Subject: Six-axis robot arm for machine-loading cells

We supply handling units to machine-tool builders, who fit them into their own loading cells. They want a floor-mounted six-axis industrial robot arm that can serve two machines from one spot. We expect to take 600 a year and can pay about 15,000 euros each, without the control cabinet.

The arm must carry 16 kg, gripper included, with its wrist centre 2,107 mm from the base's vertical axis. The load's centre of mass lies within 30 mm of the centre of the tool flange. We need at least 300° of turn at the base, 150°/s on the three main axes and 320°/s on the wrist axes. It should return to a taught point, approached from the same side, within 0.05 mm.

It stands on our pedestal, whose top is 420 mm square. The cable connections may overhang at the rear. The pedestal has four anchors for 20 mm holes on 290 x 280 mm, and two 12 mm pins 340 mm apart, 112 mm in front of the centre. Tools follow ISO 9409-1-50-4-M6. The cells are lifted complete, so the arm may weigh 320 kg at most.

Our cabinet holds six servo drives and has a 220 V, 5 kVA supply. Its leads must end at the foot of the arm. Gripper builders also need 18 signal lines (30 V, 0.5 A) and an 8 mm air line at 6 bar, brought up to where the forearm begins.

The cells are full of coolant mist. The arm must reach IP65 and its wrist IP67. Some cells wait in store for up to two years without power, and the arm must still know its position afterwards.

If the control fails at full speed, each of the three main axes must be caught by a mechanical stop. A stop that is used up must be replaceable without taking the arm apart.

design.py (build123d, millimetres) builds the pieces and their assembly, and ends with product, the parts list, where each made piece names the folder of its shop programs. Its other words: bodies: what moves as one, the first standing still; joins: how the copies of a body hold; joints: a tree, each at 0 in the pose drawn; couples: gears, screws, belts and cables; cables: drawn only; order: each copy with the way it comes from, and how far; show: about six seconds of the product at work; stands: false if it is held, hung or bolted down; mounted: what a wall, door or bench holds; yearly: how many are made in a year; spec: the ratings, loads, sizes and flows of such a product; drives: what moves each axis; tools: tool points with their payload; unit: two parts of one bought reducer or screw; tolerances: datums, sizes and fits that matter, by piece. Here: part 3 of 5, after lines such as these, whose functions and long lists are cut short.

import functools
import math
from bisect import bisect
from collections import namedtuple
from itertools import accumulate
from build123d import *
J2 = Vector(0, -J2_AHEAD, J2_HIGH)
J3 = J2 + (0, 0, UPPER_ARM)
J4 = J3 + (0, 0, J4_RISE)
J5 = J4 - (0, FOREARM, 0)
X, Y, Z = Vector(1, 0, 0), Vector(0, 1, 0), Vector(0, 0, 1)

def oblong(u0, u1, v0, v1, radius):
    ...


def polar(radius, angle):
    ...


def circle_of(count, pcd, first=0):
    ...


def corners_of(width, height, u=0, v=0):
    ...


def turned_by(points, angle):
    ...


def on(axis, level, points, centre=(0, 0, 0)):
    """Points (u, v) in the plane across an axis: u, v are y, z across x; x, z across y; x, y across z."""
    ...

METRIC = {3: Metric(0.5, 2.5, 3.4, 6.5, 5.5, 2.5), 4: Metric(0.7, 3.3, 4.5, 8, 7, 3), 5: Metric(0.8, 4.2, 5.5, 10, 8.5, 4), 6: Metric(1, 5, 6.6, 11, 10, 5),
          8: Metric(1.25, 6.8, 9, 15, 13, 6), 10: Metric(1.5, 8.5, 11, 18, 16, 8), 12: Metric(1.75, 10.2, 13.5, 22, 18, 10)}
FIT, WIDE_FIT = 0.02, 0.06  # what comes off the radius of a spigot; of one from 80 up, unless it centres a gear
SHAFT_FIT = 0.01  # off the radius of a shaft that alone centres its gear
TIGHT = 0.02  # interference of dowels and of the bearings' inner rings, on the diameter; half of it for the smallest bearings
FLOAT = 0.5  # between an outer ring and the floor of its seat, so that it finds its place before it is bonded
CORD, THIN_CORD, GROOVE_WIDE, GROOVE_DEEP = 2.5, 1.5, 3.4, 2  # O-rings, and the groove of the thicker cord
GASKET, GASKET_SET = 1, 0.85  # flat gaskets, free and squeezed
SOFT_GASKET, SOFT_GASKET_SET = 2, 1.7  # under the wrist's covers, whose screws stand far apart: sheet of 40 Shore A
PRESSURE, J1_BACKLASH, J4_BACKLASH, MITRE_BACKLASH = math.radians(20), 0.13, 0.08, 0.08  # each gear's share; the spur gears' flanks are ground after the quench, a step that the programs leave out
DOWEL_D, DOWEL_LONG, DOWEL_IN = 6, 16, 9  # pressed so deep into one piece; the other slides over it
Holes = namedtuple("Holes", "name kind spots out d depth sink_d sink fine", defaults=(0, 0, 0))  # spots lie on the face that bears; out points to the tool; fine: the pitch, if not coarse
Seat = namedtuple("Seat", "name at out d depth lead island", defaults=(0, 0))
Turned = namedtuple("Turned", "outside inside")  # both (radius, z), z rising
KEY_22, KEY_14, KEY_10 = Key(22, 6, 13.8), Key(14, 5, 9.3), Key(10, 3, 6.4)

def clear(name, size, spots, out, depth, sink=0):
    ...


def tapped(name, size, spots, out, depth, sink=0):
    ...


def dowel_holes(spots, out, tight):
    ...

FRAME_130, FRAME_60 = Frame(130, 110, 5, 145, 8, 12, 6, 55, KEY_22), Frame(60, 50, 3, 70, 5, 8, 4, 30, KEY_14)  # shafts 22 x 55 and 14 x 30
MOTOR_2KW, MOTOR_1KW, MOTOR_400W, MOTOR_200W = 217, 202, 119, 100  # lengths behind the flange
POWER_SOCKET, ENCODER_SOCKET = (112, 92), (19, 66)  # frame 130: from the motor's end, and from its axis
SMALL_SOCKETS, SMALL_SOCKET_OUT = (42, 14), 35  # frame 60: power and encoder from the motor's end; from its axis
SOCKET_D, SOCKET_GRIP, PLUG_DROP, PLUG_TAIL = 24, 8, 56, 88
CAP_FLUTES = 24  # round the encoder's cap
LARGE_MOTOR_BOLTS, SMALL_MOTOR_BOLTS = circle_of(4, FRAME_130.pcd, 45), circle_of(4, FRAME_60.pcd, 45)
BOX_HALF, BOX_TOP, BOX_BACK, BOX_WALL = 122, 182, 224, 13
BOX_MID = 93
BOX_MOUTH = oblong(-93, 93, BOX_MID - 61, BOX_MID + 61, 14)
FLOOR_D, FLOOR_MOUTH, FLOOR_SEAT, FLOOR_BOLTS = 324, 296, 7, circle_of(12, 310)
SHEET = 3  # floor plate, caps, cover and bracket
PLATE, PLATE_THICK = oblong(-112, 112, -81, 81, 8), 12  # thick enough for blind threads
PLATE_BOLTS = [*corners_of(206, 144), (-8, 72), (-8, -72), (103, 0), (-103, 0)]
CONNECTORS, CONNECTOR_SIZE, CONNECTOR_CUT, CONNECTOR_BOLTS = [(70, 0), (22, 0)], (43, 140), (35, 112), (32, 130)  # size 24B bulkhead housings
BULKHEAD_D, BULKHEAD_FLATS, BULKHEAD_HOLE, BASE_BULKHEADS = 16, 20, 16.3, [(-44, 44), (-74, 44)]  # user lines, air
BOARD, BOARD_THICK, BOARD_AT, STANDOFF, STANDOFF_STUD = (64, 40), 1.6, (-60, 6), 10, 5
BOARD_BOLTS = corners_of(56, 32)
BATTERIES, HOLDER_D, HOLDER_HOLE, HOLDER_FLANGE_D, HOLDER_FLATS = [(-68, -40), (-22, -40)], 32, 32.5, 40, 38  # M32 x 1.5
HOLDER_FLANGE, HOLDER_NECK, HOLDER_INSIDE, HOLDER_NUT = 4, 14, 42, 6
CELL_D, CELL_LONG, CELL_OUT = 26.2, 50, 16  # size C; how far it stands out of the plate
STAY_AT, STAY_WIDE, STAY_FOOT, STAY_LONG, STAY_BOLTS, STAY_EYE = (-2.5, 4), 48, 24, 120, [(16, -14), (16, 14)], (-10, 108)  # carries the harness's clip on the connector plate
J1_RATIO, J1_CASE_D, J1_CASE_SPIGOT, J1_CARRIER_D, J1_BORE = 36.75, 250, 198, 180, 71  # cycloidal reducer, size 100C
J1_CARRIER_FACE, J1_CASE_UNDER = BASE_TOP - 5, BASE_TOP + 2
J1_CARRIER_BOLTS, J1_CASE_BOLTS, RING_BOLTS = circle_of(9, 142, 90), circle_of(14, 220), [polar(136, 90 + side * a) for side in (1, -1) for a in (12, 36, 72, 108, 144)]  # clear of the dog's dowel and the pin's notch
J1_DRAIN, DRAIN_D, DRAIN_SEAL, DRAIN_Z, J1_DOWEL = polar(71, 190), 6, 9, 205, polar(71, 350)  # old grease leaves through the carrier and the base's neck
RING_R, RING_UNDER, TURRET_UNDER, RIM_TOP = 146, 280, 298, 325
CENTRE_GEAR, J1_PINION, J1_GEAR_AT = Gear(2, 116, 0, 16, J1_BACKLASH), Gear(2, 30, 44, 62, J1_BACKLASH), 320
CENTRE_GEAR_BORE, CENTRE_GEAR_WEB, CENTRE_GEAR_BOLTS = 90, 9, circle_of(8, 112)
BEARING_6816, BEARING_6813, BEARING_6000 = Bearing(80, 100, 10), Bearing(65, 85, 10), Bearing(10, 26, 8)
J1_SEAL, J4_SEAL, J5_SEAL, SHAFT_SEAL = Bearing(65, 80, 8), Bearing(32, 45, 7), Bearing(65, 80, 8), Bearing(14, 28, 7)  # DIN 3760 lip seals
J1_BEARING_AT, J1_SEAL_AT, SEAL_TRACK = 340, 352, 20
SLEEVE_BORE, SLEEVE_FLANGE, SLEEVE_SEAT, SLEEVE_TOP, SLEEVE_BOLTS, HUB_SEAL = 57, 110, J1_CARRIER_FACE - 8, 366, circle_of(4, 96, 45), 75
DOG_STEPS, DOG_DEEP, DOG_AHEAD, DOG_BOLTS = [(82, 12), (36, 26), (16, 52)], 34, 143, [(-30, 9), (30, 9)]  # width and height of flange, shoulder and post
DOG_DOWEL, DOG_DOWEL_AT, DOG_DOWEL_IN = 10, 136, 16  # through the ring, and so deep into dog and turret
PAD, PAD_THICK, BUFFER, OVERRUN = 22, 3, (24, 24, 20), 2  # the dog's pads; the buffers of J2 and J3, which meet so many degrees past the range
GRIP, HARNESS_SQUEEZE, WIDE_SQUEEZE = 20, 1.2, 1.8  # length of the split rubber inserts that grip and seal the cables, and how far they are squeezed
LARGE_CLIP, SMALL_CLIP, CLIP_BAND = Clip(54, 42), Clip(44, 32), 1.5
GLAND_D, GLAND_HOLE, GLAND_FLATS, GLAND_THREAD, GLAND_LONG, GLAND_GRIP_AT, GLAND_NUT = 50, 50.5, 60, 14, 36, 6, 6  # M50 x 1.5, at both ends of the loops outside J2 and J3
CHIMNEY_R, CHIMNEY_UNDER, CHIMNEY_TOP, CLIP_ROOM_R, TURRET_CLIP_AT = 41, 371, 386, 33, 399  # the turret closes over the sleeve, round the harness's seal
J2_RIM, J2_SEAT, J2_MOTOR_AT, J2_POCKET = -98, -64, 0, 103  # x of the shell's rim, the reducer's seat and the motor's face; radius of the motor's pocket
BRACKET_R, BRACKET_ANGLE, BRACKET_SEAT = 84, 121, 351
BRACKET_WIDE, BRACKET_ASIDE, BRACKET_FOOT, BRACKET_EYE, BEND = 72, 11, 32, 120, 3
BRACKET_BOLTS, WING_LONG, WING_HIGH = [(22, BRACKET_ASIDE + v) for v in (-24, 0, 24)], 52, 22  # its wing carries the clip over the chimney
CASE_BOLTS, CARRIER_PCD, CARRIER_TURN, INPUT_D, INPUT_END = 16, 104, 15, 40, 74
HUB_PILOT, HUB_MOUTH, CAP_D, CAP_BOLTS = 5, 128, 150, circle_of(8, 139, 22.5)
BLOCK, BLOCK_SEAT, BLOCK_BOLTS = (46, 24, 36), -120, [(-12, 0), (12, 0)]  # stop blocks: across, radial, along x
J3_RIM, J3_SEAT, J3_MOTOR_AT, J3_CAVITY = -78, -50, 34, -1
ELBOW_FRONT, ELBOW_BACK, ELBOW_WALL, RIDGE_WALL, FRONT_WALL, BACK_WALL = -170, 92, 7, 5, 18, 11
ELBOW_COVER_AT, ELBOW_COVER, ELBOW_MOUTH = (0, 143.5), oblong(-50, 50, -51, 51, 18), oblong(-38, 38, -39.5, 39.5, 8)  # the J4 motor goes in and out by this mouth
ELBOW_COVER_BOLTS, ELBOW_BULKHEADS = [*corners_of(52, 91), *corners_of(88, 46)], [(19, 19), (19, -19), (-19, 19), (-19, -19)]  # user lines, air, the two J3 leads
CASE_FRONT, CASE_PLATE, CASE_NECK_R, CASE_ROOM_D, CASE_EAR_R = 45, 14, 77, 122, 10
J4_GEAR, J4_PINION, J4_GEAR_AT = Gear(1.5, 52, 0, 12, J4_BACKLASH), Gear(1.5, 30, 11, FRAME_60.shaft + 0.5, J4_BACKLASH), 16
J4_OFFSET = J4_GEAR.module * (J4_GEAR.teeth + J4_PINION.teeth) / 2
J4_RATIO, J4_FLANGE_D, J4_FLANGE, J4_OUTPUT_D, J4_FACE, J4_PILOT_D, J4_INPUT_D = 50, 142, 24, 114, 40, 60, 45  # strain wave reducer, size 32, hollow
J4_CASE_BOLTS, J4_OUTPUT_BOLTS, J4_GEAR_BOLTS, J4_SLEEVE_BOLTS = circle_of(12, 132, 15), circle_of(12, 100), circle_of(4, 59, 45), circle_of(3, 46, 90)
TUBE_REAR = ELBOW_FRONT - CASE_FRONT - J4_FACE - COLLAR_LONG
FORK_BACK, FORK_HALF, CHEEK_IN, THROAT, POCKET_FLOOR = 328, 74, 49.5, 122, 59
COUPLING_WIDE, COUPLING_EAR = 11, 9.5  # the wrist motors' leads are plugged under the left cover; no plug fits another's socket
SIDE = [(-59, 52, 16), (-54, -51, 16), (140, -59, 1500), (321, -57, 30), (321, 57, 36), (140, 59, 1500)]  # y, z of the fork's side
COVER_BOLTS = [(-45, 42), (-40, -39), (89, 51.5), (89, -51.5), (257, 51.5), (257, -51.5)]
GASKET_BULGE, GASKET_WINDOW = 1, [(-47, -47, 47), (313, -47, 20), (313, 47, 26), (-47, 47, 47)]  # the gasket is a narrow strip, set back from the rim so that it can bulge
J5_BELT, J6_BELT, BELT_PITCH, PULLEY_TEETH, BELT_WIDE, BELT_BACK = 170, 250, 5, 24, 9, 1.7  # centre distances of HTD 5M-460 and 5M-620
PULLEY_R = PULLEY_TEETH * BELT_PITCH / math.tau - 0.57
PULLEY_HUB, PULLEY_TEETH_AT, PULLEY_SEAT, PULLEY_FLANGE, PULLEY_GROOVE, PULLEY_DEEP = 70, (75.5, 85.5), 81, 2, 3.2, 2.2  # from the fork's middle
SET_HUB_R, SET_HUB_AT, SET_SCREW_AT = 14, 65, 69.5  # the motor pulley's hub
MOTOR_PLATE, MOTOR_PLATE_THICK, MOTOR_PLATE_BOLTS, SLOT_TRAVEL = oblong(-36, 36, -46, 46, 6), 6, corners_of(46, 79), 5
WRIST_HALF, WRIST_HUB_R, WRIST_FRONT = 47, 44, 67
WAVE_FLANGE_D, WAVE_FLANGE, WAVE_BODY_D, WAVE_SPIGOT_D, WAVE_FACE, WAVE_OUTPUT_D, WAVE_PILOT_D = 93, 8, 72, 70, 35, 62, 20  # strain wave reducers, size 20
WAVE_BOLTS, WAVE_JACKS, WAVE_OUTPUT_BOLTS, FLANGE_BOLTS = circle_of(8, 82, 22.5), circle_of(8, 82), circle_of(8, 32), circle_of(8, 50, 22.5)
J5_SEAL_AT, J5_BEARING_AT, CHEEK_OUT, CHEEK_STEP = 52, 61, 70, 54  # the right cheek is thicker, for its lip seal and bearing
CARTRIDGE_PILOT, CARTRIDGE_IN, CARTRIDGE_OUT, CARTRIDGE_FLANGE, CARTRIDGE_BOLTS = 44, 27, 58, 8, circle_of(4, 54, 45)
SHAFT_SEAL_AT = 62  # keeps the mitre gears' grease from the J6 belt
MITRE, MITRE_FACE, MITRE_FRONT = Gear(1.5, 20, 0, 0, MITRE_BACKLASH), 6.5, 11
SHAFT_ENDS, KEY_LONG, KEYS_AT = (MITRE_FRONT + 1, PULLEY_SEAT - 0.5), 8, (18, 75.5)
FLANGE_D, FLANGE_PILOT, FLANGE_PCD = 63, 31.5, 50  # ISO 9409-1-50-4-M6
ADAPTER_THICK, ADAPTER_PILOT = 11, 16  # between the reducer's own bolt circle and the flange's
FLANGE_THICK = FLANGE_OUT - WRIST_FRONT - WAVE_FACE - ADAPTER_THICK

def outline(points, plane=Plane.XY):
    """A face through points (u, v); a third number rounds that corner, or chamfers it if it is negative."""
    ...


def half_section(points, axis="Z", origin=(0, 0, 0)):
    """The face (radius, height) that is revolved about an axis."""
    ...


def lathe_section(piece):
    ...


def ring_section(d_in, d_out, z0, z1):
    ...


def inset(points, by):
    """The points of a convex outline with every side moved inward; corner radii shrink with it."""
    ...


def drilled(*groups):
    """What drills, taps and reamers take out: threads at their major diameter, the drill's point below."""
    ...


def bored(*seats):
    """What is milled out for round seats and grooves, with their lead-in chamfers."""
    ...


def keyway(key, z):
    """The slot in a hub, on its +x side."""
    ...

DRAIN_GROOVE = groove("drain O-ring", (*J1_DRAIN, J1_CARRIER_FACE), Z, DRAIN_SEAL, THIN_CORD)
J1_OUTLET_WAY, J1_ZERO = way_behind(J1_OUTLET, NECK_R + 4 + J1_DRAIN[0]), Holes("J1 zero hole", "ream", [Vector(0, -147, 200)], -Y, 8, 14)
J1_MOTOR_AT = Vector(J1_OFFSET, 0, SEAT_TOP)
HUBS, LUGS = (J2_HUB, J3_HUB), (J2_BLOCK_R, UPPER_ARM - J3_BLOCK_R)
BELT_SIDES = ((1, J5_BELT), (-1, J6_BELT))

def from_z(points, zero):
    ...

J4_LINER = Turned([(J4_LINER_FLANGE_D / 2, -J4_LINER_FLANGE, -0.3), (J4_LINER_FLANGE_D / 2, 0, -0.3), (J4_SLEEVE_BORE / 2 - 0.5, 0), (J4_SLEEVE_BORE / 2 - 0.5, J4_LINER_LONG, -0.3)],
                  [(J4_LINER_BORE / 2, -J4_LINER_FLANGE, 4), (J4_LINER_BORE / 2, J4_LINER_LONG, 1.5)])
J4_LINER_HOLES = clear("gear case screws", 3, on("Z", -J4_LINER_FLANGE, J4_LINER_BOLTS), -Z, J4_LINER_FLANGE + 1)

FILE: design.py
def make_j4_liner():
    with BuildPart() as p:
        revolve(lathe_section(J4_LINER), Axis.Z)
        add(drilled(J4_LINER_HOLES), mode=Mode.SUBTRACT)
    return p.part


PULLEY_RIM = PULLEY_R + 3
MOTOR_PULLEY = Turned(*(from_z(points, PULLEY_HUB) for points in (
    [(SET_HUB_R, SET_HUB_AT, -0.3), (SET_HUB_R, PULLEY_TEETH_AT[0] - PULLEY_FLANGE), (PULLEY_RIM, PULLEY_TEETH_AT[0] - PULLEY_FLANGE), (PULLEY_RIM, PULLEY_TEETH_AT[0], -0.4), (PULLEY_R, PULLEY_TEETH_AT[0]), (PULLEY_R, PULLEY_TEETH_AT[1], -0.3)],
    [(KEY_14.shaft / 2, SET_HUB_AT, -0.3), (KEY_14.shaft / 2, PULLEY_TEETH_AT[1], -0.3)])))
SET_SCREW = tapped("set screw", 4, [Vector(-SET_HUB_R, 0, SET_SCREW_AT - PULLEY_HUB)], -X, SET_HUB_R - KEY_14.shaft / 2 + 2)
DRIVEN_PULLEY = Turned(*(from_z(points, PULLEY_HUB) for points in (
    [(7.5, PULLEY_HUB), (7.5, PULLEY_HUB + 1), (12, PULLEY_HUB + 1, -0.3), (12, PULLEY_TEETH_AT[0]), (PULLEY_R, PULLEY_TEETH_AT[0], -0.3), (PULLEY_R, PULLEY_TEETH_AT[1]), (PULLEY_RIM, PULLEY_TEETH_AT[1], -0.4),
     (PULLEY_RIM, PULLEY_TEETH_AT[1] + PULLEY_FLANGE)],
    [(KEY_10.shaft / 2, PULLEY_HUB, -0.3), (KEY_10.shaft / 2, PULLEY_SEAT), (7.5, PULLEY_SEAT), (7.5, PULLEY_TEETH_AT[1] + PULLEY_FLANGE, -0.3)])))


def pulley(blank, key, holes=None):
    """A pulley for an HTD 5M belt, with one flange; its mate has the flange on the other side."""
    with BuildPart() as p:
        revolve(lathe_section(blank), Axis.Z)
        with BuildSketch(Plane.XY.offset(PULLEY_TEETH_AT[0] - PULLEY_HUB)):
            with PolarLocations(PULLEY_R - PULLEY_DEEP + 3.2, PULLEY_TEETH):
                SlotOverall(6.4, PULLEY_GROOVE)
        extrude(amount=PULLEY_TEETH_AT[1] - PULLEY_TEETH_AT[0], mode=Mode.SUBTRACT)
        extrude(keyway(key, blank.inside[0][1]), blank.inside[1][1] - blank.inside[0][1], mode=Mode.SUBTRACT)
        if holes:
            add(drilled(holes), mode=Mode.SUBTRACT)
    return p.part


def make_motor_pulley():
    return pulley(MOTOR_PULLEY, KEY_14, SET_SCREW)


def make_driven_pulley():
    return pulley(DRIVEN_PULLEY, KEY_10)


# The cartridges, their shafts and the mitre gears have their origin at the wrist's centre. The bearing next to the gear takes its thrust on a shoulder; the other floats.
INNER_SHOULDER, OUTER_SHOULDER, JOURNAL_END = CARTRIDGE_IN + BEARING_6000.wide, CARTRIDGE_OUT - BEARING_6000.wide, J5_BEARING_AT + BEARING_6813.wide
SHAFT_SEAT, WRIST_JOURNAL, WRIST_TRACK, CARTRIDGE_SEAT = BEARING_6000.outside / 2 + FIT, (BEARING_6813.bore + TIGHT) / 2, J5_SEAL.bore / 2 - FIT, WRIST_HALF + CARTRIDGE_FLANGE
CARTRIDGE_NOSE = Turned([(CARTRIDGE_PILOT / 2 - FIT, CARTRIDGE_IN, -0.5), (CARTRIDGE_PILOT / 2 - FIT, WRIST_HALF)],
                        [(SHAFT_SEAT, CARTRIDGE_IN, -0.5), (SHAFT_SEAT, INNER_SHOULDER), (11, INNER_SHOULDER), (11, OUTER_SHOULDER - FLOAT), (SHAFT_SEAT, OUTER_SHOULDER - FLOAT)])
CARTRIDGE = Turned([*CARTRIDGE_NOSE.outside, (32, WRIST_HALF, -0.5), (32, CARTRIDGE_SEAT, -0.5), (18, CARTRIDGE_SEAT), (18, CARTRIDGE_OUT, -0.5)], [*CARTRIDGE_NOSE.inside, (SHAFT_SEAT, CARTRIDGE_OUT, -0.5)])

CROSS_CARTRIDGE = Turned([*CARTRIDGE_NOSE.outside, (WRIST_TRACK, WRIST_HALF, -1.5), (WRIST_TRACK, J5_BEARING_AT), (WRIST_JOURNAL, J5_BEARING_AT), (WRIST_JOURNAL, JOURNAL_END), (BEARING_6813.bore / 2 + 2, JOURNAL_END),
                          (BEARING_6813.bore / 2 + 2, JOURNAL_END + 2.5, -0.3)],
                         [*CARTRIDGE_NOSE.inside, (SHAFT_SEAT, SHAFT_SEAL_AT), (SHAFT_SEAL.outside / 2, SHAFT_SEAL_AT), (SHAFT_SEAL.outside / 2, JOURNAL_END + 2.5, -1)])
CARTRIDGE_HOLES = clear("wrist screws", 4, on("Z", CARTRIDGE_SEAT, CARTRIDGE_BOLTS), Z, CARTRIDGE_FLANGE + 0.5)
CROSS_CARTRIDGE_HOLES = clear("wrist screws", 4, CARTRIDGE_HOLES.spots, Z, CARTRIDGE_HOLES.depth, sink=JOURNAL_END + 2.5 - CARTRIDGE_SEAT)


def make_bearing_cartridge():
    with BuildPart() as p:
        revolve(lathe_section(CARTRIDGE), Axis.Z)
        add(drilled(CARTRIDGE_HOLES), mode=Mode.SUBTRACT)
    return p.part


def make_cross_cartridge():
    with BuildPart() as p:
        revolve(lathe_section(CROSS_CARTRIDGE), Axis.Z)
        add(drilled(CROSS_CARTRIDGE_HOLES), mode=Mode.SUBTRACT)
    return p.part


JOURNAL, TIGHT_JOURNAL = BEARING_6000.bore / 2, (BEARING_6000.bore + TIGHT / 2) / 2
BEVEL_SHAFT = Turned([(JOURNAL - FIT, SHAFT_ENDS[0], -0.4), (JOURNAL - FIT, CARTRIDGE_IN), (TIGHT_JOURNAL, CARTRIDGE_IN), (TIGHT_JOURNAL, INNER_SHOULDER), (7, INNER_SHOULDER), (7, OUTER_SHOULDER),
                      (TIGHT_JOURNAL, OUTER_SHOULDER), (TIGHT_JOURNAL, CARTRIDGE_OUT), (JOURNAL - FIT, CARTRIDGE_OUT), (JOURNAL - FIT, SHAFT_ENDS[1], -0.4)], [(0, z) for z in SHAFT_ENDS])
BEVEL_SHAFT_HOLES = [tapped("end screw", 4, [Z * z], out, 8) for z, out in zip(SHAFT_ENDS, (-Z, Z))]
KEY_FLOOR = JOURNAL - 1.8


def make_bevel_shaft():
    with BuildPart() as p:
        revolve(lathe_section(BEVEL_SHAFT), Axis.Z)
        add(drilled(*BEVEL_SHAFT_HOLES), mode=Mode.SUBTRACT)
        with BuildSketch(Plane.YZ.offset(KEY_FLOOR)):
            with Locations(*[(0, z) for z in KEYS_AT]):
                SlotOverall(KEY_LONG, KEY_10.wide, rotation=90)
        extrude(amount=3, mode=Mode.SUBTRACT)
    return p.part


FLANGE_ADAPTER = Turned([(WAVE_PILOT_D / 2 - FIT, -2, -0.3), (WAVE_PILOT_D / 2 - FIT, 0), (FLANGE_D / 2 - 0.1, 0, -0.5), (FLANGE_D / 2 - 0.1, ADAPTER_THICK, -0.3)], [(0, -2), (0, ADAPTER_THICK)])
ADAPTER_SEAT = Seat("pilot", Z * ADAPTER_THICK, Z, ADAPTER_PILOT, 2.5, 0.3)
ADAPTER_HOLES = [clear("J6 output screws", 6, on("Z", ADAPTER_THICK - 6.5, WAVE_OUTPUT_BOLTS), Z, ADAPTER_THICK - 5.5, sink=6.5), tapped("flange screws", 4, on("Z", ADAPTER_THICK, FLANGE_BOLTS), Z, ADAPTER_THICK + 1.5)]


def make_flange_adapter():
    with BuildPart() as p:
        revolve(lathe_section(FLANGE_ADAPTER), Axis.Z)
        add(bored(ADAPTER_SEAT), mode=Mode.SUBTRACT)
        add(drilled(*ADAPTER_HOLES), mode=Mode.SUBTRACT)
    return p.part


TOOL_FLANGE = Turned([(ADAPTER_PILOT / 2 - FIT, -2, -0.3), (ADAPTER_PILOT / 2 - FIT, 0), (FLANGE_D / 2, 0, -0.5), (FLANGE_D / 2, FLANGE_THICK, -0.5)],
                     [(0, -2), (0, FLANGE_THICK - 6), (FLANGE_PILOT / 2, FLANGE_THICK - 6), (FLANGE_PILOT / 2, FLANGE_THICK, -0.5)])
TOOL_FLANGE_HOLES = [clear("adapter screws", 4, on("Z", FLANGE_THICK - 4.5, FLANGE_BOLTS), Z, FLANGE_THICK - 3.5, sink=4.5),
                     tapped("tool screws", 6, on("Z", FLANGE_THICK, circle_of(4, FLANGE_PCD, 45)), Z, FLANGE_THICK + 2), Holes("tool pin", "ream", [Vector(0, FLANGE_PCD / 2, FLANGE_THICK)], Z, 6, FLANGE_THICK + 1)]


def make_tool_flange():
    """The face of ISO 9409-1-50-4-M6."""
    with BuildPart() as p:
        revolve(lathe_section(TOOL_FLANGE), Axis.Z)
        add(drilled(*TOOL_FLANGE_HOLES), mode=Mode.SUBTRACT)
    return p.part


# ================================================================ milled pieces
(DOG_WIDE, DOG_FLANGE), (DOG_POST, DOG_HIGH) = DOG_STEPS[::2]
DOG_HOLES = [clear("ring screws", 10, on("Z", -DOG_FLANGE, DOG_BOLTS), -Z, DOG_FLANGE + 1), Holes("dowel", "ream", [Y * (DOG_AHEAD - DOG_DOWEL_AT)], Z, DOG_DOWEL + TIGHT, DOG_DOWEL_IN + 1),
             J1_ZERO._replace(spots=[Vector(0, -DOG_DEEP / 2, 12 - DOG_HIGH)], depth=8)]


def make_stop_dog():
    with BuildPart() as p:
        for wide, high in DOG_STEPS:
            Box(wide, DOG_DEEP, high, align=(Align.CENTER, Align.CENTER, Align.MAX))
        add(drilled(*DOG_HOLES), mode=Mode.SUBTRACT)
    return p.part


BLOCK_HOLES = clear("arm screws", 10, on("Z", BLOCK[2] - 11, BLOCK_BOLTS), Z, BLOCK[2] - 10, sink=11)


def make_stop_block():
    with BuildPart() as p:
        Box(*BLOCK, align=(Align.CENTER, Align.CENTER, Align.MIN))
        add(drilled(BLOCK_HOLES), mode=Mode.SUBTRACT)
    return p.part


# ================================================================ cut from sheet
def plate(shape, thick, holes=(), windows=(), cut=()):
    """A flat piece: its outline, round holes (diameter, points), windows, and holes that are drilled afterwards."""
    with BuildPart() as p:
        with BuildSketch():
            add(outline(shape)) if isinstance(shape, list) else Circle(shape / 2)
            for d, points in holes:
                with Locations(*points):
                    Circle(d / 2, mode=Mode.SUBTRACT)
            for window in windows:
                add(outline(window), mode=Mode.SUBTRACT)
        extrude(amount=thick)
        if cut:
            add(drilled(*cut), mode=Mode.SUBTRACT)
    return p.part


def around(centres, points):
    return [(u + a, v + b) for u, v in centres for a, b in points]


CONNECTOR_SPOTS = around(CONNECTORS, corners_of(*CONNECTOR_BOLTS))
PLATE_HOLES = [clear("base screws", 5, on("Z", 0, PLATE_BOLTS), -Z, PLATE_THICK + 1), tapped("connector screws", 4, on("Z", 0, CONNECTOR_SPOTS), -Z, 7.5),
               tapped("standoffs", 3, on("Z", PLATE_THICK, around([BOARD_AT], BOARD_BOLTS)), Z, STANDOFF_STUD + 1),
               tapped("stay screws", 5, on("Z", PLATE_THICK, around([STAY_AT], turned_by(STAY_BOLTS, 180))), Z, 8.2)]
MOTOR_PLATE_HOLES = tapped("motor screws", 5, on("Z", MOTOR_PLATE_THICK, SMALL_MOTOR_BOLTS), Z, MOTOR_PLATE_THICK + 2)


def centred(wide, high, radius, u=0, v=0):
    return oblong(u - wide / 2, u + wide / 2, v - high / 2, v + high / 2, radius)


Flat = namedtuple("Flat", "shape thick holes windows", defaults=((), ()))
M4_HOLE, M5_HOLE, M6_HOLE = (METRIC[size].clearance for size in (4, 5, 6))
CONNECTOR_PLATE = Flat(PLATE, PLATE_THICK, [(BULKHEAD_HOLE, BASE_BULKHEADS), (HOLDER_HOLE, BATTERIES)], [centred(*CONNECTOR_CUT, 2, *at) for at in CONNECTORS])
PLATE_GASKET = Flat(PLATE, GASKET, [(M5_HOLE, PLATE_BOLTS)], [[(u, v - BOX_MID, r) for u, v, r in inset(BOX_MOUTH, -2)]])
FLOOR_PLATE = Flat(FLOOR_D, SHEET, [(M5_HOLE, FLOOR_BOLTS)])
FLOOR_GASKET = Flat(FLOOR_D, GASKET, [(M5_HOLE, FLOOR_BOLTS), (FLOOR_MOUTH, [(0, 0)])])
HUB_CAP = Flat(CAP_D, SHEET, [(M5_HOLE, CAP_BOLTS), (GLAND_HOLE, [(0, 0)])])
CAP_GASKET = Flat(CAP_D, GASKET, [(M5_HOLE, CAP_BOLTS), (HUB_MOUTH, [(0, 0)])])
ELBOW_PLATE = Flat(ELBOW_COVER, SHEET, [(M4_HOLE, ELBOW_COVER_BOLTS), (BULKHEAD_HOLE, ELBOW_BULKHEADS)])
ELBOW_GASKET = Flat(inset(ELBOW_COVER, -1), GASKET, [(M4_HOLE, ELBOW_COVER_BOLTS)], [ELBOW_MOUTH])
SIDE_GASKET = Flat(inset(SIDE, GASKET_BULGE), SOFT_GASKET, [(M4_HOLE, COVER_BOLTS)], [GASKET_WINDOW])
SLOTTED_PLATE = Flat(MOTOR_PLATE, MOTOR_PLATE_THICK, [(FRAME_60.pilot + 0.4, [(0, 0)])], [centred(SLOT_TRAVEL + M5_HOLE, M5_HOLE, M5_HOLE / 2, *at) for at in MOTOR_PLATE_BOLTS])
STOP_PAD = Flat(centred(PAD, PAD, 2), PAD_THICK)
STOP_BUFFER = Flat(centred(*BUFFER[:2], 2), BUFFER[2])
BARE_BOARD = Flat(centred(*BOARD, 2), BOARD_THICK, [(3.2, BOARD_BOLTS)])


def make_connector_plate():
    return plate(*CONNECTOR_PLATE, PLATE_HOLES)


def make_plate_gasket():
    return plate(*PLATE_GASKET)


def make_floor_plate():
    return plate(*FLOOR_PLATE)


def make_floor_gasket():
    return plate(*FLOOR_GASKET)


def make_hub_cap():
    return plate(*HUB_CAP)


def make_cap_gasket():
    return plate(*CAP_GASKET)


def make_elbow_cover():
    return plate(*ELBOW_PLATE)


def make_elbow_gasket():
    return plate(*ELBOW_GASKET)


def make_side_gasket():
    return plate(*SIDE_GASKET)


def make_motor_plate():
    return plate(*SLOTTED_PLATE, [MOTOR_PLATE_HOLES])


def make_stop_pad():
    return plate(*STOP_PAD)


def make_stop_buffer():
    return plate(*STOP_BUFFER)


def make_battery_board():
    return plate(*BARE_BOARD)


def angle_section(foot, high, plane):
    """A sheet that is bent once, with its heel at the origin."""
    return outline([(0, 0, BEND + SHEET), (foot, 0), (foot, SHEET), (SHEET, SHEET, BEND), (SHEET, high), (0, high)], plane)


def make_harness_stay():
    with BuildPart() as p:
        extrude(angle_section(STAY_FOOT, STAY_LONG, Plane.XZ), STAY_WIDE / 2, both=True)
        with Locations(Plane.YZ), Locations(STAY_EYE):
            Hole(M6_HOLE / 2)
        with Locations(*STAY_BOLTS):
            Hole(M5_HOLE / 2, SHEET)
    return p.part


WING_AT, WING_OUT = TURRET_CLIP_AT - BRACKET_SEAT, LARGE_CLIP.bore / 2 + CLIP_BAND + SHEET


def make_harness_bracket():
    half = BRACKET_WIDE / 2
    with BuildPart() as p:
        extrude(angle_section(BRACKET_FOOT, BRACKET_EYE, Plane.XZ.offset(-BRACKET_ASIDE)), half, both=True)
        with BuildSketch(Plane.YZ), Locations((BRACKET_ASIDE, BRACKET_EYE)):
            Circle(half)
        extrude(amount=SHEET)
        extrude(angle_section(WING_OUT, WING_LONG + SHEET, Plane((SHEET, -WING_OUT, WING_AT), Y, Z)), WING_HIGH / 2, both=True)
        with Locations(Plane.YZ), Locations((BRACKET_ASIDE, BRACKET_EYE)):
            Hole(GLAND_HOLE / 2)
        with Locations(Plane.XZ), Locations((LARGE_CLIP.reach - BRACKET_R, WING_AT)):
            Hole(M6_HOLE / 2)
        with Locations(*BRACKET_BOLTS):
            Hole(M5_HOLE / 2, SHEET)
    return p.part


# ================================================================ bought pieces
@functools.cache
def make_screw(standard, size, long):
    m = METRIC[size]
    head = {"ISO4762": [(m.head / 2, 0), (m.head / 2, size, -size / 10), (0, size)], "ISO7380": [(min(0.95 * size, 7), 0), (min(0.95 * size, 7), 0.1 * size), (0.75 * size, 0.35 * size), (0.4 * size, 0.55 * size), (0, 0.55 * size)]}.get(standard, [(0, 0)])
    top, key = head[-1][1], {"ISO4762": m.key, "ISO7380": {4: 2.5, 5: 3, 8: 5}.get(size)}.get(standard, size / 2)
    with BuildPart() as p:
        revolve(half_section([(0, -long), (size / 2, -long, -0.4), (size / 2, 0), *head]), Axis.Z)
        with BuildSketch(Plane.XY.offset(top)):
            RegularPolygon(key / 2, 6, major_radius=False)
        extrude(amount=-0.4 * size, mode=Mode.SUBTRACT)
    return p.part


def make_ring(d_in, d_out, thick):
    """Washers, sealing rings and the rings of bearings."""
    with BuildPart() as p:
        revolve(ring_section(d_in, d_out, 0, thick), Axis.Z)
    return p.part


def make_bearing(size):  # balls, cage and seals aren't drawn
    """The inner and the outer ring."""
    between = size.bore + 0.32 * (size.outside - size.bore)
    return make_ring(size.bore, between, size.wide), make_ring(between + 0.1, size.outside, size.wide)


def make_o_ring(bore, cord=CORD):
    with BuildPart() as p:
        Torus((bore + cord) / 2, cord / 2)
    return p.part


def make_lip_seal(size):
    lip, rim = size.bore / 2, size.outside / 2
    with BuildPart() as p:
        revolve(half_section([(lip - 0.2, 2), (lip + 1, 0.5), (lip + 2.5, 0.5), (lip + 2.5, size.wide - 2), (rim - 1.5, size.wide - 2), (rim - 1.5, 0), (rim, 0), (rim, size.wide), (lip + 1, size.wide)]), Axis.Z)
    return p.part


def make_dowel(d=DOWEL_D, long=DOWEL_LONG):
    with BuildPart() as p:
        revolve(half_section([(0, 0), (d / 2, 0, -0.6), (d / 2, long, -0.6), (0, long)]), Axis.Z)
    return p.part


def make_key():
    with BuildPart() as p:
        with BuildSketch(Plane.YZ):
            SlotOverall(KEY_LONG - 0.1, KEY_10.wide, rotation=90)
        extrude(amount=KEY_10.wide)
    return p.part


def shaft_key(key, z0, z1):
    """The key that comes fitted to a bought shaft."""
    return outline([(0, FIT - key.wide / 2), (key.hub - 0.3, FIT - key.wide / 2), (key.hub - 0.3, key.wide / 2 - FIT), (0, key.wide / 2 - FIT)], Plane.XY.offset(z0)), z1 - z0


# ---------------------------------------------------------------- servo motors: flange on z = 0, shaft along +z, sockets on -y
def rotor_outline(frame, long, play=0.0):
    journal, core = frame.key.shaft / 2 + 3 + play, 0.28 * frame.side + 8 * play
    return [(0, 30 - long - play), (journal, 30 - long - play), (journal, -0.58 * long - play), (core, -0.58 * long - play), (core, play - 2 * frame.flange), (journal, play - 2 * frame.flange), (journal, frame.collar)]


def shaft_hole(frame):
    return tapped("end screw", frame.screw, [Z * frame.shaft], Z, 2.5 * frame.screw)


def make_rotor(frame, long):
    r = frame.key.shaft / 2 - SHAFT_FIT
    with BuildPart() as p:
        revolve(half_section([*rotor_outline(frame, long), (r, frame.collar), (r, frame.shaft, -0.5), (0, frame.shaft)]), Axis.Z)
        extrude(*shaft_key(frame.key, frame.collar + 1, frame.shaft - 1))
        add(drilled(shaft_hole(frame)), mode=Mode.SUBTRACT)
    return p.part


def sockets(long):
    """The ends of the power and the encoder socket of a frame 130 motor."""
    return [Vector(0, -out, back - long) for back, out in (POWER_SOCKET, ENCODER_SOCKET)]


def make_large_motor(long):
    f, brake, encoder = FRAME_130, 80 - long, 46 - long
    with BuildPart() as p:
        with BuildSketch():
            Rectangle(f.side, f.side)
            Circle(82.5, mode=Mode.INTERSECT)
            with Locations(*LARGE_MOTOR_BOLTS):
                Circle(METRIC[f.screw].clearance / 2, mode=Mode.SUBTRACT)
        extrude(amount=-f.flange)
        with BuildSketch(Plane.XY.offset(-f.flange)):  # ribbed stator housing, fluted for the screws
            Rectangle(f.side - 3, f.side - 3)
            with Locations(*corners_of(116, 116)):
                Circle(18, mode=Mode.SUBTRACT)
            with Locations(*corners_of(52, f.side), *corners_of(f.side, 52)):
                Circle(6, mode=Mode.SUBTRACT)
        extrude(amount=brake + f.flange)
        revolve(half_section([(0, brake), (63, brake), (63, encoder, 4), (43, encoder), (43, encoder - 9, 2), (37, encoder - 9), (36, -long, 2), (0, -long)]), Axis.Z)  # brake and encoder
        with BuildSketch(Plane.XY.offset(-long)), PolarLocations(37.5, CAP_FLUTES):
            Circle(2.5)
        extrude(amount=encoder + long - 11, mode=Mode.SUBTRACT)
        revolve(half_section([(0, 0), (f.pilot / 2 - FIT, 0), (f.pilot / 2 - FIT, f.pilot_high, -0.5), (0, f.pilot_high)]), Axis.Z)
        with BuildSketch(Plane.XY.offset(encoder)), PolarLocations(53, 4, 45):  # heads of the tie screws
            Circle(4.5)
        extrude(amount=-4)
        extrude(outline(oblong(-16, 16, -56, 0, 4), Plane.XY.offset(-long)), 36, dir=Z)
        extrude(outline(oblong(-20, 20, -73, -50, 3), Plane.XY.offset(sockets(long)[0].Z - 20)), 40, dir=Z)
        for end in sockets(long):
            with BuildSketch(Plane(end, z_dir=Y)):
                Circle(SOCKET_D / 2)
            extrude(amount=24)
        revolve(half_section([*rotor_outline(f, long, 0.05), (0, f.collar)]), Axis.Z, mode=Mode.SUBTRACT)
    return p.part


def make_small_motor(long):
    f = FRAME_60
    with BuildPart() as p:
        with BuildSketch():
            RectangleRounded(f.side, f.side, 5)
            with Locations(*SMALL_MOTOR_BOLTS):
                Circle(METRIC[f.screw].clearance / 2, mode=Mode.SUBTRACT)
        extrude(amount=-f.flange)
        with BuildSketch(Plane.XY.offset(-f.flange)):
            Rectangle(f.side, f.side)
            with Locations(*corners_of(54, 54)):
                Circle(9, mode=Mode.SUBTRACT)
        extrude(amount=f.flange - long)
        chamfer(p.edges().group_by(Axis.Z)[0], 1.5)
        revolve(half_section([(0, 0), (f.pilot / 2 - FIT, 0), (f.pilot / 2 - FIT, f.pilot_high, -0.5), (0, f.pilot_high)]), Axis.Z)
        with Locations(*[(0, -SMALL_SOCKET_OUT, back - long) for back in SMALL_SOCKETS]):  # keyed plugs in their sockets
            Box(20, 11, 16)
        revolve(half_section([*rotor_outline(f, long, 0.05), (0, f.collar)]), Axis.Z, mode=Mode.SUBTRACT)
    return p.part


def make_plug(drop, tail):
    """An angled plug: its coupling nut reaching below z = 0, its tail along +x."""
    nut = SOCKET_D / 2 + 3.5
    with BuildPart() as p:
        if drop == PLUG_DROP:
            revolve(half_section([(0, 0), (SOCKET_D / 2, 0), (SOCKET_D / 2, -SOCKET_GRIP), (nut, -SOCKET_GRIP), (nut, 10, -1), (13, 10), (13, 16), (14.5, 16), (14.5, 28, -1), (12, 28), (12, drop - 18), (0, drop - 18)]), Axis.Z)
            with BuildSketch(Plane.XY.offset(drop - 18)):
                Circle(12)
            revolve(axis=Axis((18, 0, drop - 18), Y), revolution_arc=90)
            revolve(half_section([(0, 18), (12, 18), (12, 28), (16, 28, -1), (16, 48, -1), (12, 48), (11, 58), (8.5, 60), (8.5, tail - 8), (9.5, tail - 8), (9.5, tail, -1), (0, tail)], "X", Z * drop), Axis(Z * drop, X))
        else:
            revolve(half_section([(0, 0), (SOCKET_D / 2, 0), (SOCKET_D / 2, -SOCKET_GRIP), (nut, -SOCKET_GRIP), (nut, 10, -1), (13, 10), (13, drop + 13, 8), (0, drop + 13)]), Axis.Z)
            revolve(half_section([(0, 0), (11, 0), (11, tail - 20), (13, tail - 20, -1), (13, tail, -2), (0, tail)], "X", Z * drop), Axis(Z * drop, X))
    return p.part


# ---------------------------------------------------------------- reducers: case, output and input; their teeth, bearings and seals aren't drawn
def race(r, z0, z1, play=0.0):
    """The wall between two parts of a unit where its bearing keeps them together, z rising."""
    return [(r + play, z0 - play), (r + 2 + play, z0 - play), (r + 2 + play, z1 + play), (r + play, z1 + play)]


def turned_unit(points, holes=()):
    with BuildPart() as p:
        revolve(half_section(points), Axis.Z)
        if holes:
            add(drilled(*holes), mode=Mode.SUBTRACT)
    return p.part


PLAY = 0.05
J1_CASE_HOLES, J1_CARRIER_HOLES = tapped("ring screws", 10, on("Z", RING_UNDER, J1_CASE_BOLTS), Z, 20), tapped("base screws", 12, on("Z", J1_CARRIER_FACE, J1_CARRIER_BOLTS), -Z, 22)
J1_CARRIER_DOWEL = dowel_holes(on("Z", J1_CARRIER_FACE, [J1_DOWEL]), -Z, tight=False)._replace(d=DOWEL_D + 0.2)  # the dowel only turns the drain to its place: the pilot centres, the screws drive
J1_CARRIER_WAYS = [J1_CARRIER_DOWEL, Holes("drain", "drill", [DRAIN_GROOVE.at], -Z, DRAIN_D, 80)]
J1_INPUT_HOLES = tapped("gear screws", 6, on("Z", J1_GEAR_AT, CENTRE_GEAR_BOLTS), Z, 14)


def make_j1_reducer():
    r, top, sun, bore = J1_CARRIER_D / 2 - WIDE_FIT, RING_UNDER + 12, CENTRE_GEAR_BORE / 2 - FIT, J1_BORE / 2
    seal, journal = (HUB_SEAL + CORD) / 2, (BEARING_6816.bore + TIGHT) / 2
    case = turned_unit([(r + PLAY, J1_CASE_UNDER), *race(r, 240, 270, PLAY), (r + PLAY, top), (J1_CASE_SPIGOT / 2 - FIT, top, -1), (J1_CASE_SPIGOT / 2 - FIT, RING_UNDER), (J1_CASE_D / 2, RING_UNDER, -1), (J1_CASE_D / 2, J1_CASE_UNDER, -1)], [J1_CASE_HOLES])
    face = [(bore, 0), (seal - GROOVE_WIDE / 2, 0), (seal - GROOVE_WIDE / 2, 1.9), (seal + GROOVE_WIDE / 2, 1.9), (seal + GROOVE_WIDE / 2, 0), (43, 0), (43, 5), (53, 5), (53, 0), (r, 0, -1)]
    carrier = turned_unit([*from_z(face, -J1_CARRIER_FACE), *race(r, 240, 270), (r, top), (sun + PLAY, top), *race(sun, 268, 282, PLAY)[::-1], (sun + PLAY, 260), (bore, 260)], [J1_CARRIER_HOLES, *J1_CARRIER_WAYS])
    hollow = turned_unit([(bore, 261), (sun, 261), *race(sun, 268, 282), (sun, J1_GEAR_AT - 12), (65, J1_GEAR_AT - 12), (65, J1_GEAR_AT), (sun, J1_GEAR_AT), (sun, J1_GEAR_AT + CENTRE_GEAR.z1, -0.5), (journal + 2.5, J1_GEAR_AT + CENTRE_GEAR.z1),
                          (journal + 2.5, J1_BEARING_AT), (journal, J1_BEARING_AT), (journal, J1_BEARING_AT + BEARING_6816.wide, -0.5), (bore, J1_BEARING_AT + BEARING_6816.wide)], [J1_INPUT_HOLES])
    return case, carrier, hollow


def case_holes(unit):
    return clear("case screws", unit.bolt, on("Z", unit.flange, circle_of(CASE_BOLTS, unit.pcd)), Z, unit.flange)


def carrier_holes(unit):
    return tapped("arm screws", unit.carrier_bolt, on("Z", unit.face, circle_of(unit.carrier_bolts, CARRIER_PCD, CARRIER_TURN)), Z, 22)


SPIGOT_SEAL_AT, SPIGOT_CORD, SPIGOT_GROOVE = -12, 3, 2.4


def make_cycloid(unit, motor):
    """From the seat of its flange, the output along +z; motor is the z of the motor's face."""
    r, spigot, gear, f = unit.carrier_d / 2 - WIDE_FIT, unit.spigot_d / 2 - FIT, INPUT_D / 2, FRAME_130
    gland = [(spigot, SPIGOT_SEAL_AT + 2), (unit.spigot_d / 2 - SPIGOT_GROOVE, SPIGOT_SEAL_AT + 2), (unit.spigot_d / 2 - SPIGOT_GROOVE, SPIGOT_SEAL_AT - 2), (spigot, SPIGOT_SEAL_AT - 2)]
    case = turned_unit([(r + PLAY, -unit.spigot), *race(r, -20, 16, PLAY), (r + PLAY, unit.face - 10), (spigot - 2, unit.face - 10, -1), (spigot - 2, unit.flange), (unit.flange_d / 2, unit.flange, -0.5), (unit.flange_d / 2, 0, -0.5),
                        (spigot, 0), *gland, (spigot, -unit.spigot, -1)], [case_holes(unit)])
    carrier = turned_unit([(gear + PLAY, -unit.spigot, -1), (r, -unit.spigot), *race(r, -20, 16), (r, unit.face, -0.5), (gear + PLAY, unit.face)], [carrier_holes(unit)])
    with BuildPart() as pinion:
        revolve(half_section([(f.key.shaft / 2, motor + f.collar + 1), (gear, motor + f.collar + 1), (gear, motor + INPUT_END, -1), (4.5, motor + INPUT_END), (4.5, motor + f.shaft), (f.key.shaft / 2, motor + f.shaft)]), Axis.Z)
        extrude(keyway(f.key, motor), f.shaft, mode=Mode.SUBTRACT)
    return case, carrier, pinion.part


J4_OUTPUT_HOLES = [tapped("collar screws", 5, on("Z", J4_FACE, J4_OUTPUT_BOLTS), Z, 10), tapped("sleeve screws", 4, on("Z", J4_FACE + 3, J4_SLEEVE_BOLTS), Z, 8)]
J4_HUB = J4_GEAR_AT + J4_GEAR.z1 - CASE_FRONT
J4_INPUT_HOLES = tapped("gear screws", 4, on("Z", J4_HUB, J4_GEAR_BOLTS), -Z, 6)


def make_j4_reducer():
    r, shaft, spigot, pilot = J4_OUTPUT_D / 2, J4_INPUT_D / 2 - SHAFT_FIT, CASE_ROOM_D / 2 - FIT, J4_PILOT_D / 2 - FIT
    case = turned_unit([(shaft + PLAY, -5), (spigot, -5, -0.5), (spigot, 0), (J4_FLANGE_D / 2, 0), (J4_FLANGE_D / 2, J4_FLANGE, -0.5), (r + PLAY, J4_FLANGE), *race(r, 10, 20, PLAY)[::-1], (r + PLAY, 5), (shaft + PLAY, 5), *race(shaft, -2, 2, PLAY)[::-1]],
                       [clear("case screws", 5, on("Z", J4_FLANGE, J4_CASE_BOLTS), Z, J4_FLANGE)])
    output = turned_unit([(shaft + PLAY, 6), (r, 6), *race(r, 10, 20), (r, J4_FACE, -0.5), (pilot, J4_FACE), (pilot, J4_FACE + 3, -0.5), (16.5, J4_FACE + 3), (16.5, J4_FACE - 3), (26, J4_FACE - 3), (26, 28), (shaft + PLAY, 28)], J4_OUTPUT_HOLES)
    hollow = turned_unit([(18, J4_HUB - J4_GEAR.z1), (shaft, J4_HUB - J4_GEAR.z1, -0.5), (shaft, J4_HUB), (34, J4_HUB), (34, J4_HUB + 10), (shaft, J4_HUB + 10), *race(shaft, -2, 2), (shaft, 30), (18, 30)], [J4_INPUT_HOLES])
    return case, output, hollow


WAVE_CASE_HOLES = clear("case screws", 5, on("Z", WAVE_FLANGE, WAVE_BOLTS), Z, WAVE_FLANGE)
WAVE_JACK_HOLES, WAVE_OUTPUT_THREADS = tapped("jacking screws", 5, on("Z", WAVE_FLANGE, WAVE_JACKS), Z, WAVE_FLANGE), tapped("output screws", 6, on("Z", WAVE_FACE, WAVE_OUTPUT_BOLTS), Z, 13)
J5_INPUT_END = POCKET_FLOOR + WAVE_FLANGE - SHAFT_ENDS[1]
J5_INPUT_HOLE = tapped("end screw", 4, [Z * J5_INPUT_END], -Z, 8)


def make_wave_case(mouth=28):
    r, body_r, spigot = WAVE_OUTPUT_D / 2, WAVE_BODY_D / 2 - FIT, WAVE_SPIGOT_D / 2 - FIT
    return turned_unit([(mouth / 2 + PLAY, -3), (spigot, -3, -0.5), (spigot, 0), (WAVE_FLANGE_D / 2, 0, -0.5), (WAVE_FLANGE_D / 2, WAVE_FLANGE, -0.5), (body_r, WAVE_FLANGE), (body_r, WAVE_FACE - 2, -1), (r + PLAY, WAVE_FACE - 2),
                        *race(r, 20, 28, PLAY)[::-1], (r + PLAY, 4), (mouth / 2 + PLAY, 4)], [WAVE_CASE_HOLES, WAVE_JACK_HOLES])


def make_wave_output():
    r = WAVE_OUTPUT_D / 2
    return turned_unit([(25 + PLAY, 5), (r, 5), *race(r, 20, 28), (r, WAVE_FACE, -0.5), (WAVE_PILOT_D / 2, WAVE_FACE, -0.3), (WAVE_PILOT_D / 2, WAVE_FACE - 2.5), (7, WAVE_FACE - 2.5), (7, 16), (25 + PLAY, 16)], [WAVE_OUTPUT_THREADS])


WAVE_CAM = [(14, 4 + PLAY), (25, 4 + PLAY), (25, 16 - PLAY)]


def make_j5_wave_generator():
    with BuildPart() as p:
        revolve(half_section([(0, J5_INPUT_END), (JOURNAL - FIT, J5_INPUT_END, -0.4), (JOURNAL - FIT, -3), (14, -3), *WAVE_CAM, (0, 16 - PLAY)]), Axis.Z)
        extrude(*shaft_key(KEY_10, J5_INPUT_END + 1, -4))
        add(drilled(J5_INPUT_HOLE), mode=Mode.SUBTRACT)
    return p.part


def make_j6_wave_generator():
    nose, seat = CARTRIDGE_OUT - WRIST_FRONT, PULLEY_SEAT - WRIST_FRONT
    with BuildPart() as p:
        revolve(half_section([(JOURNAL, nose), (7.5, nose), (7.5, nose + 1), (14, nose + 1), *WAVE_CAM, (7, 16 - PLAY), (7, seat), (JOURNAL, seat)]), Axis.Z)
        extrude(keyway(KEY_10, nose), seat - nose, mode=Mode.SUBTRACT)
    return p.part

def make_mitre_gear():
    m, pitch, s = MITRE.module, MITRE.module * MITRE.teeth / 2, math.sqrt(0.5)
    cone = pitch / s
    small, tip = 1 - MITRE_FACE / cone, (pitch + m * s, pitch - m * s)
    involute = lambda r: math.tan(a := math.acos(min(cone * math.cos(PRESSURE) / r, 1))) - a
    flank = [(h, (cone + h) * ((math.pi * m / 4 + MITRE.backlash) / cone + involute(cone + h) - involute(cone))) for h in (-1.25 * m, -0.6 * m, 0, 0.6 * m, 1.3 * m)]
    gap = [Vector(pitch + h * s, w, pitch - h * s) for h, w in flank + [(h, -w) for h, w in flank[::-1]]]
    with BuildPart() as p:
        revolve(half_section([(JOURNAL, MITRE_FRONT), (2 * pitch * small - MITRE_FRONT, MITRE_FRONT), (tip[0] * small, tip[1] * small), tip, (12, 2 * pitch - 12), (12, CARTRIDGE_IN - 1), (7.5, CARTRIDGE_IN - 1),
                              (7.5, CARTRIDGE_IN), (JOURNAL, CARTRIDGE_IN)]), Axis.Z)
        space = Solid.make_loft([Wire.make_polygon([v * k for v in gap]) for k in (0.6, 1.05)], ruled=True)
        add([space.rotate(Axis.Z, 360 * (k + 0.5) / MITRE.teeth) for k in range(MITRE.teeth)], mode=Mode.SUBTRACT)
        extrude(keyway(KEY_10, MITRE_FRONT), CARTRIDGE_IN - MITRE_FRONT, mode=Mode.SUBTRACT)
    return p.part


def make_belt(centres):  # its teeth aren't drawn
    with BuildPart() as p:
        with BuildSketch(), Locations((centres / 2, 0)):
            SlotCenterToCenter(centres, 2 * (PULLEY_R + BELT_BACK))
            SlotCenterToCenter(centres, 2 * PULLEY_R, mode=Mode.SUBTRACT)
        extrude(amount=BELT_WIDE)
    return p.part


# ---------------------------------------------------------------- connectors: the panel's outside on z = 0, the inside toward +z
CONNECTOR_FLANGE, CONNECTOR_INSIDE, BULKHEAD_INSIDE, BULKHEAD_OUTSIDE, EAR_THICK = 4, 20, 20, 20, 3
CABLE_PLUG_LONG, CABLE_PLUG_GRIP = 26, 8
LUG_THICK, LUG_LONG, LUG_BARREL = 0.8, 16, 4
STANDOFF_HOLE = tapped("board screw", 3, [Z * STANDOFF], Z, 6)


def make_connector():
    wide, long = CONNECTOR_CUT
    with BuildPart() as p:
        with BuildSketch():
            RectangleRounded(*CONNECTOR_SIZE, 4)
            with Locations(*corners_of(*CONNECTOR_BOLTS)):
                Circle(METRIC[4].clearance / 2, mode=Mode.SUBTRACT)
        extrude(amount=-CONNECTOR_FLANGE)
        extrude(outline(centred(wide + 7, long + 7, 4)), 28, dir=-Z)
        extrude(outline(centred(wide + 1, long + 1, 2), Plane.XY.offset(-14)), 14, dir=-Z, mode=Mode.SUBTRACT)
        with Locations(*[(0, side * (long / 2 + 8), -24) for side in (1, -1)]):  # locking levers
            Box(22, 10, 8)
        extrude(outline(centred(wide - 1, long - 1, 2)), CONNECTOR_INSIDE, dir=Z)
    return p.part


def make_connector_gasket():
    return plate(centred(*CONNECTOR_SIZE, 4), GASKET, [(M4_HOLE, corners_of(*CONNECTOR_BOLTS))], [centred(*CONNECTOR_CUT, 2)])


def make_bulkhead(bore):
    with BuildPart() as p:
        revolve(half_section([(bore / 2, -BULKHEAD_OUTSIDE), (BULKHEAD_D / 2, -BULKHEAD_OUTSIDE, -0.8), (BULKHEAD_D / 2, BULKHEAD_INSIDE, -0.8), (bore / 2, BULKHEAD_INSIDE)]), Axis.Z)
        with BuildSketch():
            RegularPolygon(BULKHEAD_FLATS / 2, 6, major_radius=False)
            Circle(BULKHEAD_D / 2 - 1, mode=Mode.SUBTRACT)
        extrude(amount=-4)
    return p.part


def make_cable_plug():
    with BuildPart() as p:
        revolve(half_section([(0, 0), (BULKHEAD_D / 2, 0), (BULKHEAD_D / 2, -CABLE_PLUG_GRIP), (10.5, -CABLE_PLUG_GRIP), (10.5, 6, -1), (9, 6), (9, CABLE_PLUG_LONG, -1.5), (0, CABLE_PLUG_LONG)]), Axis.Z)
    return p.part


def make_coupling(coupling):
    """A coded plug in its socket, along y, with an ear for one screw."""
    with BuildPart() as p:
        Box(COUPLING_WIDE, coupling.long, coupling.high, align=(Align.CENTER, Align.CENTER, Align.MIN))
        with Locations((coupling.key * COUPLING_WIDE / 4, 0, coupling.high)):
            Box(2, coupling.long / 2, 2)
        with BuildSketch(), Locations((COUPLING_EAR, 0)):
            Rectangle(2 * COUPLING_EAR - COUPLING_WIDE, 10)
            Circle(METRIC[3].clearance / 2, mode=Mode.SUBTRACT)
        extrude(amount=EAR_THICK)
    return p.part


def make_nut(d, flats, thick):
    with BuildPart() as p:
        with BuildSketch():
            RegularPolygon(flats / 2, 6, major_radius=False)
            Circle(d / 2, mode=Mode.SUBTRACT)
        extrude(amount=thick)
    return p.part


def make_gland():  # its dome nut is drawn in one with it
    """Its shoulder on z = 0, its thread toward -z; the sleeve of a loop is banded to its spigot."""
    r, bore = GLAND_D / 2, SMALL_CLIP.bore / 2
    with BuildPart() as p:
        revolve(half_section([(bore, -GLAND_THREAD, -1), (r, -GLAND_THREAD, -0.8), (r, 0), (r + 4, 0), (r + 4, GLAND_GRIP_AT + GRIP, 3), (r - 1, GLAND_GRIP_AT + GRIP), (r - 1, GLAND_LONG), (bore, GLAND_LONG, -1)]), Axis.Z)
        add(make_nut(GLAND_D, GLAND_FLATS, 8))
    return p.part


def make_clip(size):
    """A band round the z axis. Its two lugs point along +x, and the screw that draws them together fixes the clip."""
    outside = size.bore / 2 + CLIP_BAND
    with BuildPart() as p:
        with BuildSketch():
            Circle(outside)
            with Locations((0, -outside)):
                Rectangle(size.reach + 8, 2 * CLIP_BAND, align=(Align.MIN, Align.MIN))
            Circle(size.bore / 2, mode=Mode.SUBTRACT)
        extrude(amount=GRIP / 2, both=True)
        with Locations(Plane.XZ), Locations((size.reach, 0)):
            Hole(METRIC[6].clearance / 2)
    return p.part


def make_standoff():
    with BuildPart() as p:
        with BuildSketch():
            RegularPolygon(METRIC[3].head / 2, 6, major_radius=False)
        extrude(amount=STANDOFF)
        revolve(ring_section(0, 3, -STANDOFF_STUD, 0), Axis.Z)
        add(drilled(STANDOFF_HOLE), mode=Mode.SUBTRACT)
    return p.part


def make_lug():
    with BuildPart() as p:
        with BuildSketch():
            Circle(5.5)
            Rectangle(LUG_LONG, LUG_BARREL - 1, align=(Align.MIN, Align.CENTER))
            Circle(3.25, mode=Mode.SUBTRACT)
        extrude(amount=LUG_THICK)
        with BuildSketch(Plane((LUG_LONG, 0, LUG_BARREL / 2 + 0.2), Y, X)):
            Circle(LUG_BARREL / 2)
        extrude(amount=-5)
    return p.part


def make_cell():
    with BuildPart() as p:
        revolve(half_section([(0, 0), (3.5, 0), (3.5, 1.5), (CELL_D / 2, 1.5, 0.5), (CELL_D / 2, CELL_LONG, 0.5), (0, CELL_LONG)]), Axis.Z)
    return p.part


def make_battery_holder():
    r, flange, bore, spring = HOLDER_D / 2, HOLDER_FLANGE_D / 2, CELL_D / 2 + 0.3, CELL_LONG - CELL_OUT
    with BuildPart() as p:
        revolve(half_section([(bore, -HOLDER_NECK, -0.5), (r, -HOLDER_NECK, -0.8), (r, -HOLDER_FLANGE), (flange, -HOLDER_FLANGE, -0.5), (flange, 0), (r, 0), (r, HOLDER_INSIDE, -0.8), (0, HOLDER_INSIDE),
                              (0, spring), (5, spring), (5, HOLDER_INSIDE - 3), (bore, HOLDER_INSIDE - 3)]), Axis.Z)
    return p.part


def make_battery_cap():  # its seal and contact are drawn in one with it
    r, rim = HOLDER_D / 2, HOLDER_FLANGE_D / 2
    with BuildPart() as p:
        revolve(half_section([(0, -CELL_OUT - 3), (rim, -CELL_OUT - 3, -1), (rim, -HOLDER_FLANGE), (r, -HOLDER_FLANGE), (r, -CELL_OUT), (0, -CELL_OUT)]), Axis.Z)
        with BuildSketch(Plane.XY.offset(-CELL_OUT - 3)), PolarLocations(rim + 1, 12):  # finger grips
            Circle(2)
        extrude(amount=10, mode=Mode.SUBTRACT)
    return p.part


def make_insert(bore, long, cables, squeeze=HARNESS_SQUEEZE):  # its slits aren't drawn
    """A split rubber insert for that bore, with a hole for each cable, (diameter, spot)."""
    with BuildPart() as p:
        with BuildSketch():
            Circle(bore / 2 + squeeze)
            for d, spot in cables:
                with Locations(spot):
                    Circle(d / 2, mode=Mode.SUBTRACT)
        extrude(amount=long / 2, both=True)
    return p.part


# ================================================================ where the pieces stand
def facing(origin, way, x_dir=None):
    """A place whose z points that way; a level one has its y up."""
    return Plane(Vector(origin), x_dir or (X if abs(way.Z) > 0.5 else Z.cross(way)), way).location


def seat_places(place, holes, lift=0):
    """One place for a screw at each of the holes of a piece."""
    return [place * facing(spot + holes.out * lift, holes.out) for spot in holes.spots]


def flat_places(place, points, z, way):
    return [place * facing((u, v, z), way) for u, v in points]


def clip_place(size, spot, out, lugs):
    """The place of a clip whose screw stands at that spot of a face."""
    return Plane(Vector(spot) + out * (size.bore / 2 + CLIP_BAND) - lugs * size.reach, lugs, lugs.cross(out)).location


def on_lugs(place, size, depth, way):
    """The place of a clip's screw or nut, so far from the face that the clip lies on."""
    return place * facing((size.reach, depth - size.bore / 2 - CLIP_BAND, 0), way)


HERE = Location()
AT_RING, AT_DOG, AT_CENTRE_GEAR, AT_J1_SLEEVE = Pos(Z * RING_UNDER), Pos(0, -DOG_AHEAD, RING_UNDER), Pos(Z * J1_GEAR_AT), Pos(Z * SLEEVE_SEAT)
AT_J1_MOTOR, AT_J2_MOTOR, AT_J3_MOTOR = facing(J1_MOTOR_AT, -Z), facing(J2 + X * J2_MOTOR_AT, -X), facing(J3 + X * J3_MOTOR_AT, -X)
AT_J1_ROTOR = AT_J1_MOTOR * Rot(0, 0, 180 / J1_PINION.teeth)
AT_J2_REDUCER, AT_J3_REDUCER = facing(J2 + X * J2_SEAT, -X), facing(J3 + X * J3_SEAT, -X)
AT_PLATE, AT_FLOOR = facing((0, BOX_BACK + GASKET_SET + PLATE_THICK, BOX_MID), -Y), Pos(Z * (FLOOR_SEAT - GASKET_SET - SHEET))
AT_BOARD, AT_BATTERIES = AT_PLATE * Pos(*BOARD_AT, PLATE_THICK + STANDOFF), [AT_PLATE * Pos(*p, -GASKET_SET) for p in BATTERIES]
AT_CAPS, AT_BLOCKS = [facing(J2 + (hub.cap - GASKET_SET, 0, hub.z), -X) for hub in HUBS], [facing(J2 + (BLOCK_SEAT, 0, z), X) for z in LUGS]
AT_ELBOW_COVER = facing(J3 + (ELBOW_COVER_AT[0], ELBOW_BACK + GASKET_SET + SHEET, ELBOW_COVER_AT[1]), -Y)
AT_CASE = facing(J4 + Y * ELBOW_FRONT, -Y)
AT_J4_MOTOR, AT_J4_REDUCER, AT_J4_GEAR = AT_CASE * Pos(Y * J4_OFFSET), AT_CASE * Pos(Z * CASE_FRONT), AT_CASE * Pos(Z * J4_GEAR_AT)
AT_COLLAR, AT_J4_SLEEVE, AT_TUBE = AT_J4_REDUCER * Pos(Z * J4_FACE), AT_J4_REDUCER * Pos(Z * (J4_FACE + 3)), facing(J4 + Y * TUBE_REAR, -Y)
AT_WRIST_MOTORS = [facing(J5 + (side * POCKET_FLOOR, y, 0), X * side, -Y * side) for side, y in BELT_SIDES]
AT_J5_REDUCER, AT_J6_REDUCER = facing(J5 + X * (POCKET_FLOOR + WAVE_FLANGE), -X), facing(J5 - Y * WRIST_FRONT, -Y)
AT_CARTRIDGES = [facing(J5, -X), facing(J5, -Y)]
AT_SHAFTS = [AT_CARTRIDGES[0], AT_CARTRIDGES[1] * Rot(0, 0, 180 / MITRE.teeth)]
AT_DRIVEN = [facing(J5, X, -Y), AT_SHAFTS[0]]
AT_ADAPTER, AT_FLANGE = AT_J6_REDUCER * Pos(Z * WAVE_FACE), AT_J6_REDUCER * Pos(Z * (WAVE_FACE + ADAPTER_THICK))
LARGE_MOTORS = [(AT_J1_MOTOR, MOTOR_2KW), (AT_J2_MOTOR, MOTOR_2KW), (AT_J3_MOTOR, MOTOR_1KW)]
AT_PLUGS = [[facing((place * Pos(end)).position, -Plane(place).y_dir, tail) for end in sockets(long)] for (place, long), tail in zip(LARGE_MOTORS, (-X, Vector(*polar(1, 110)), Y))]
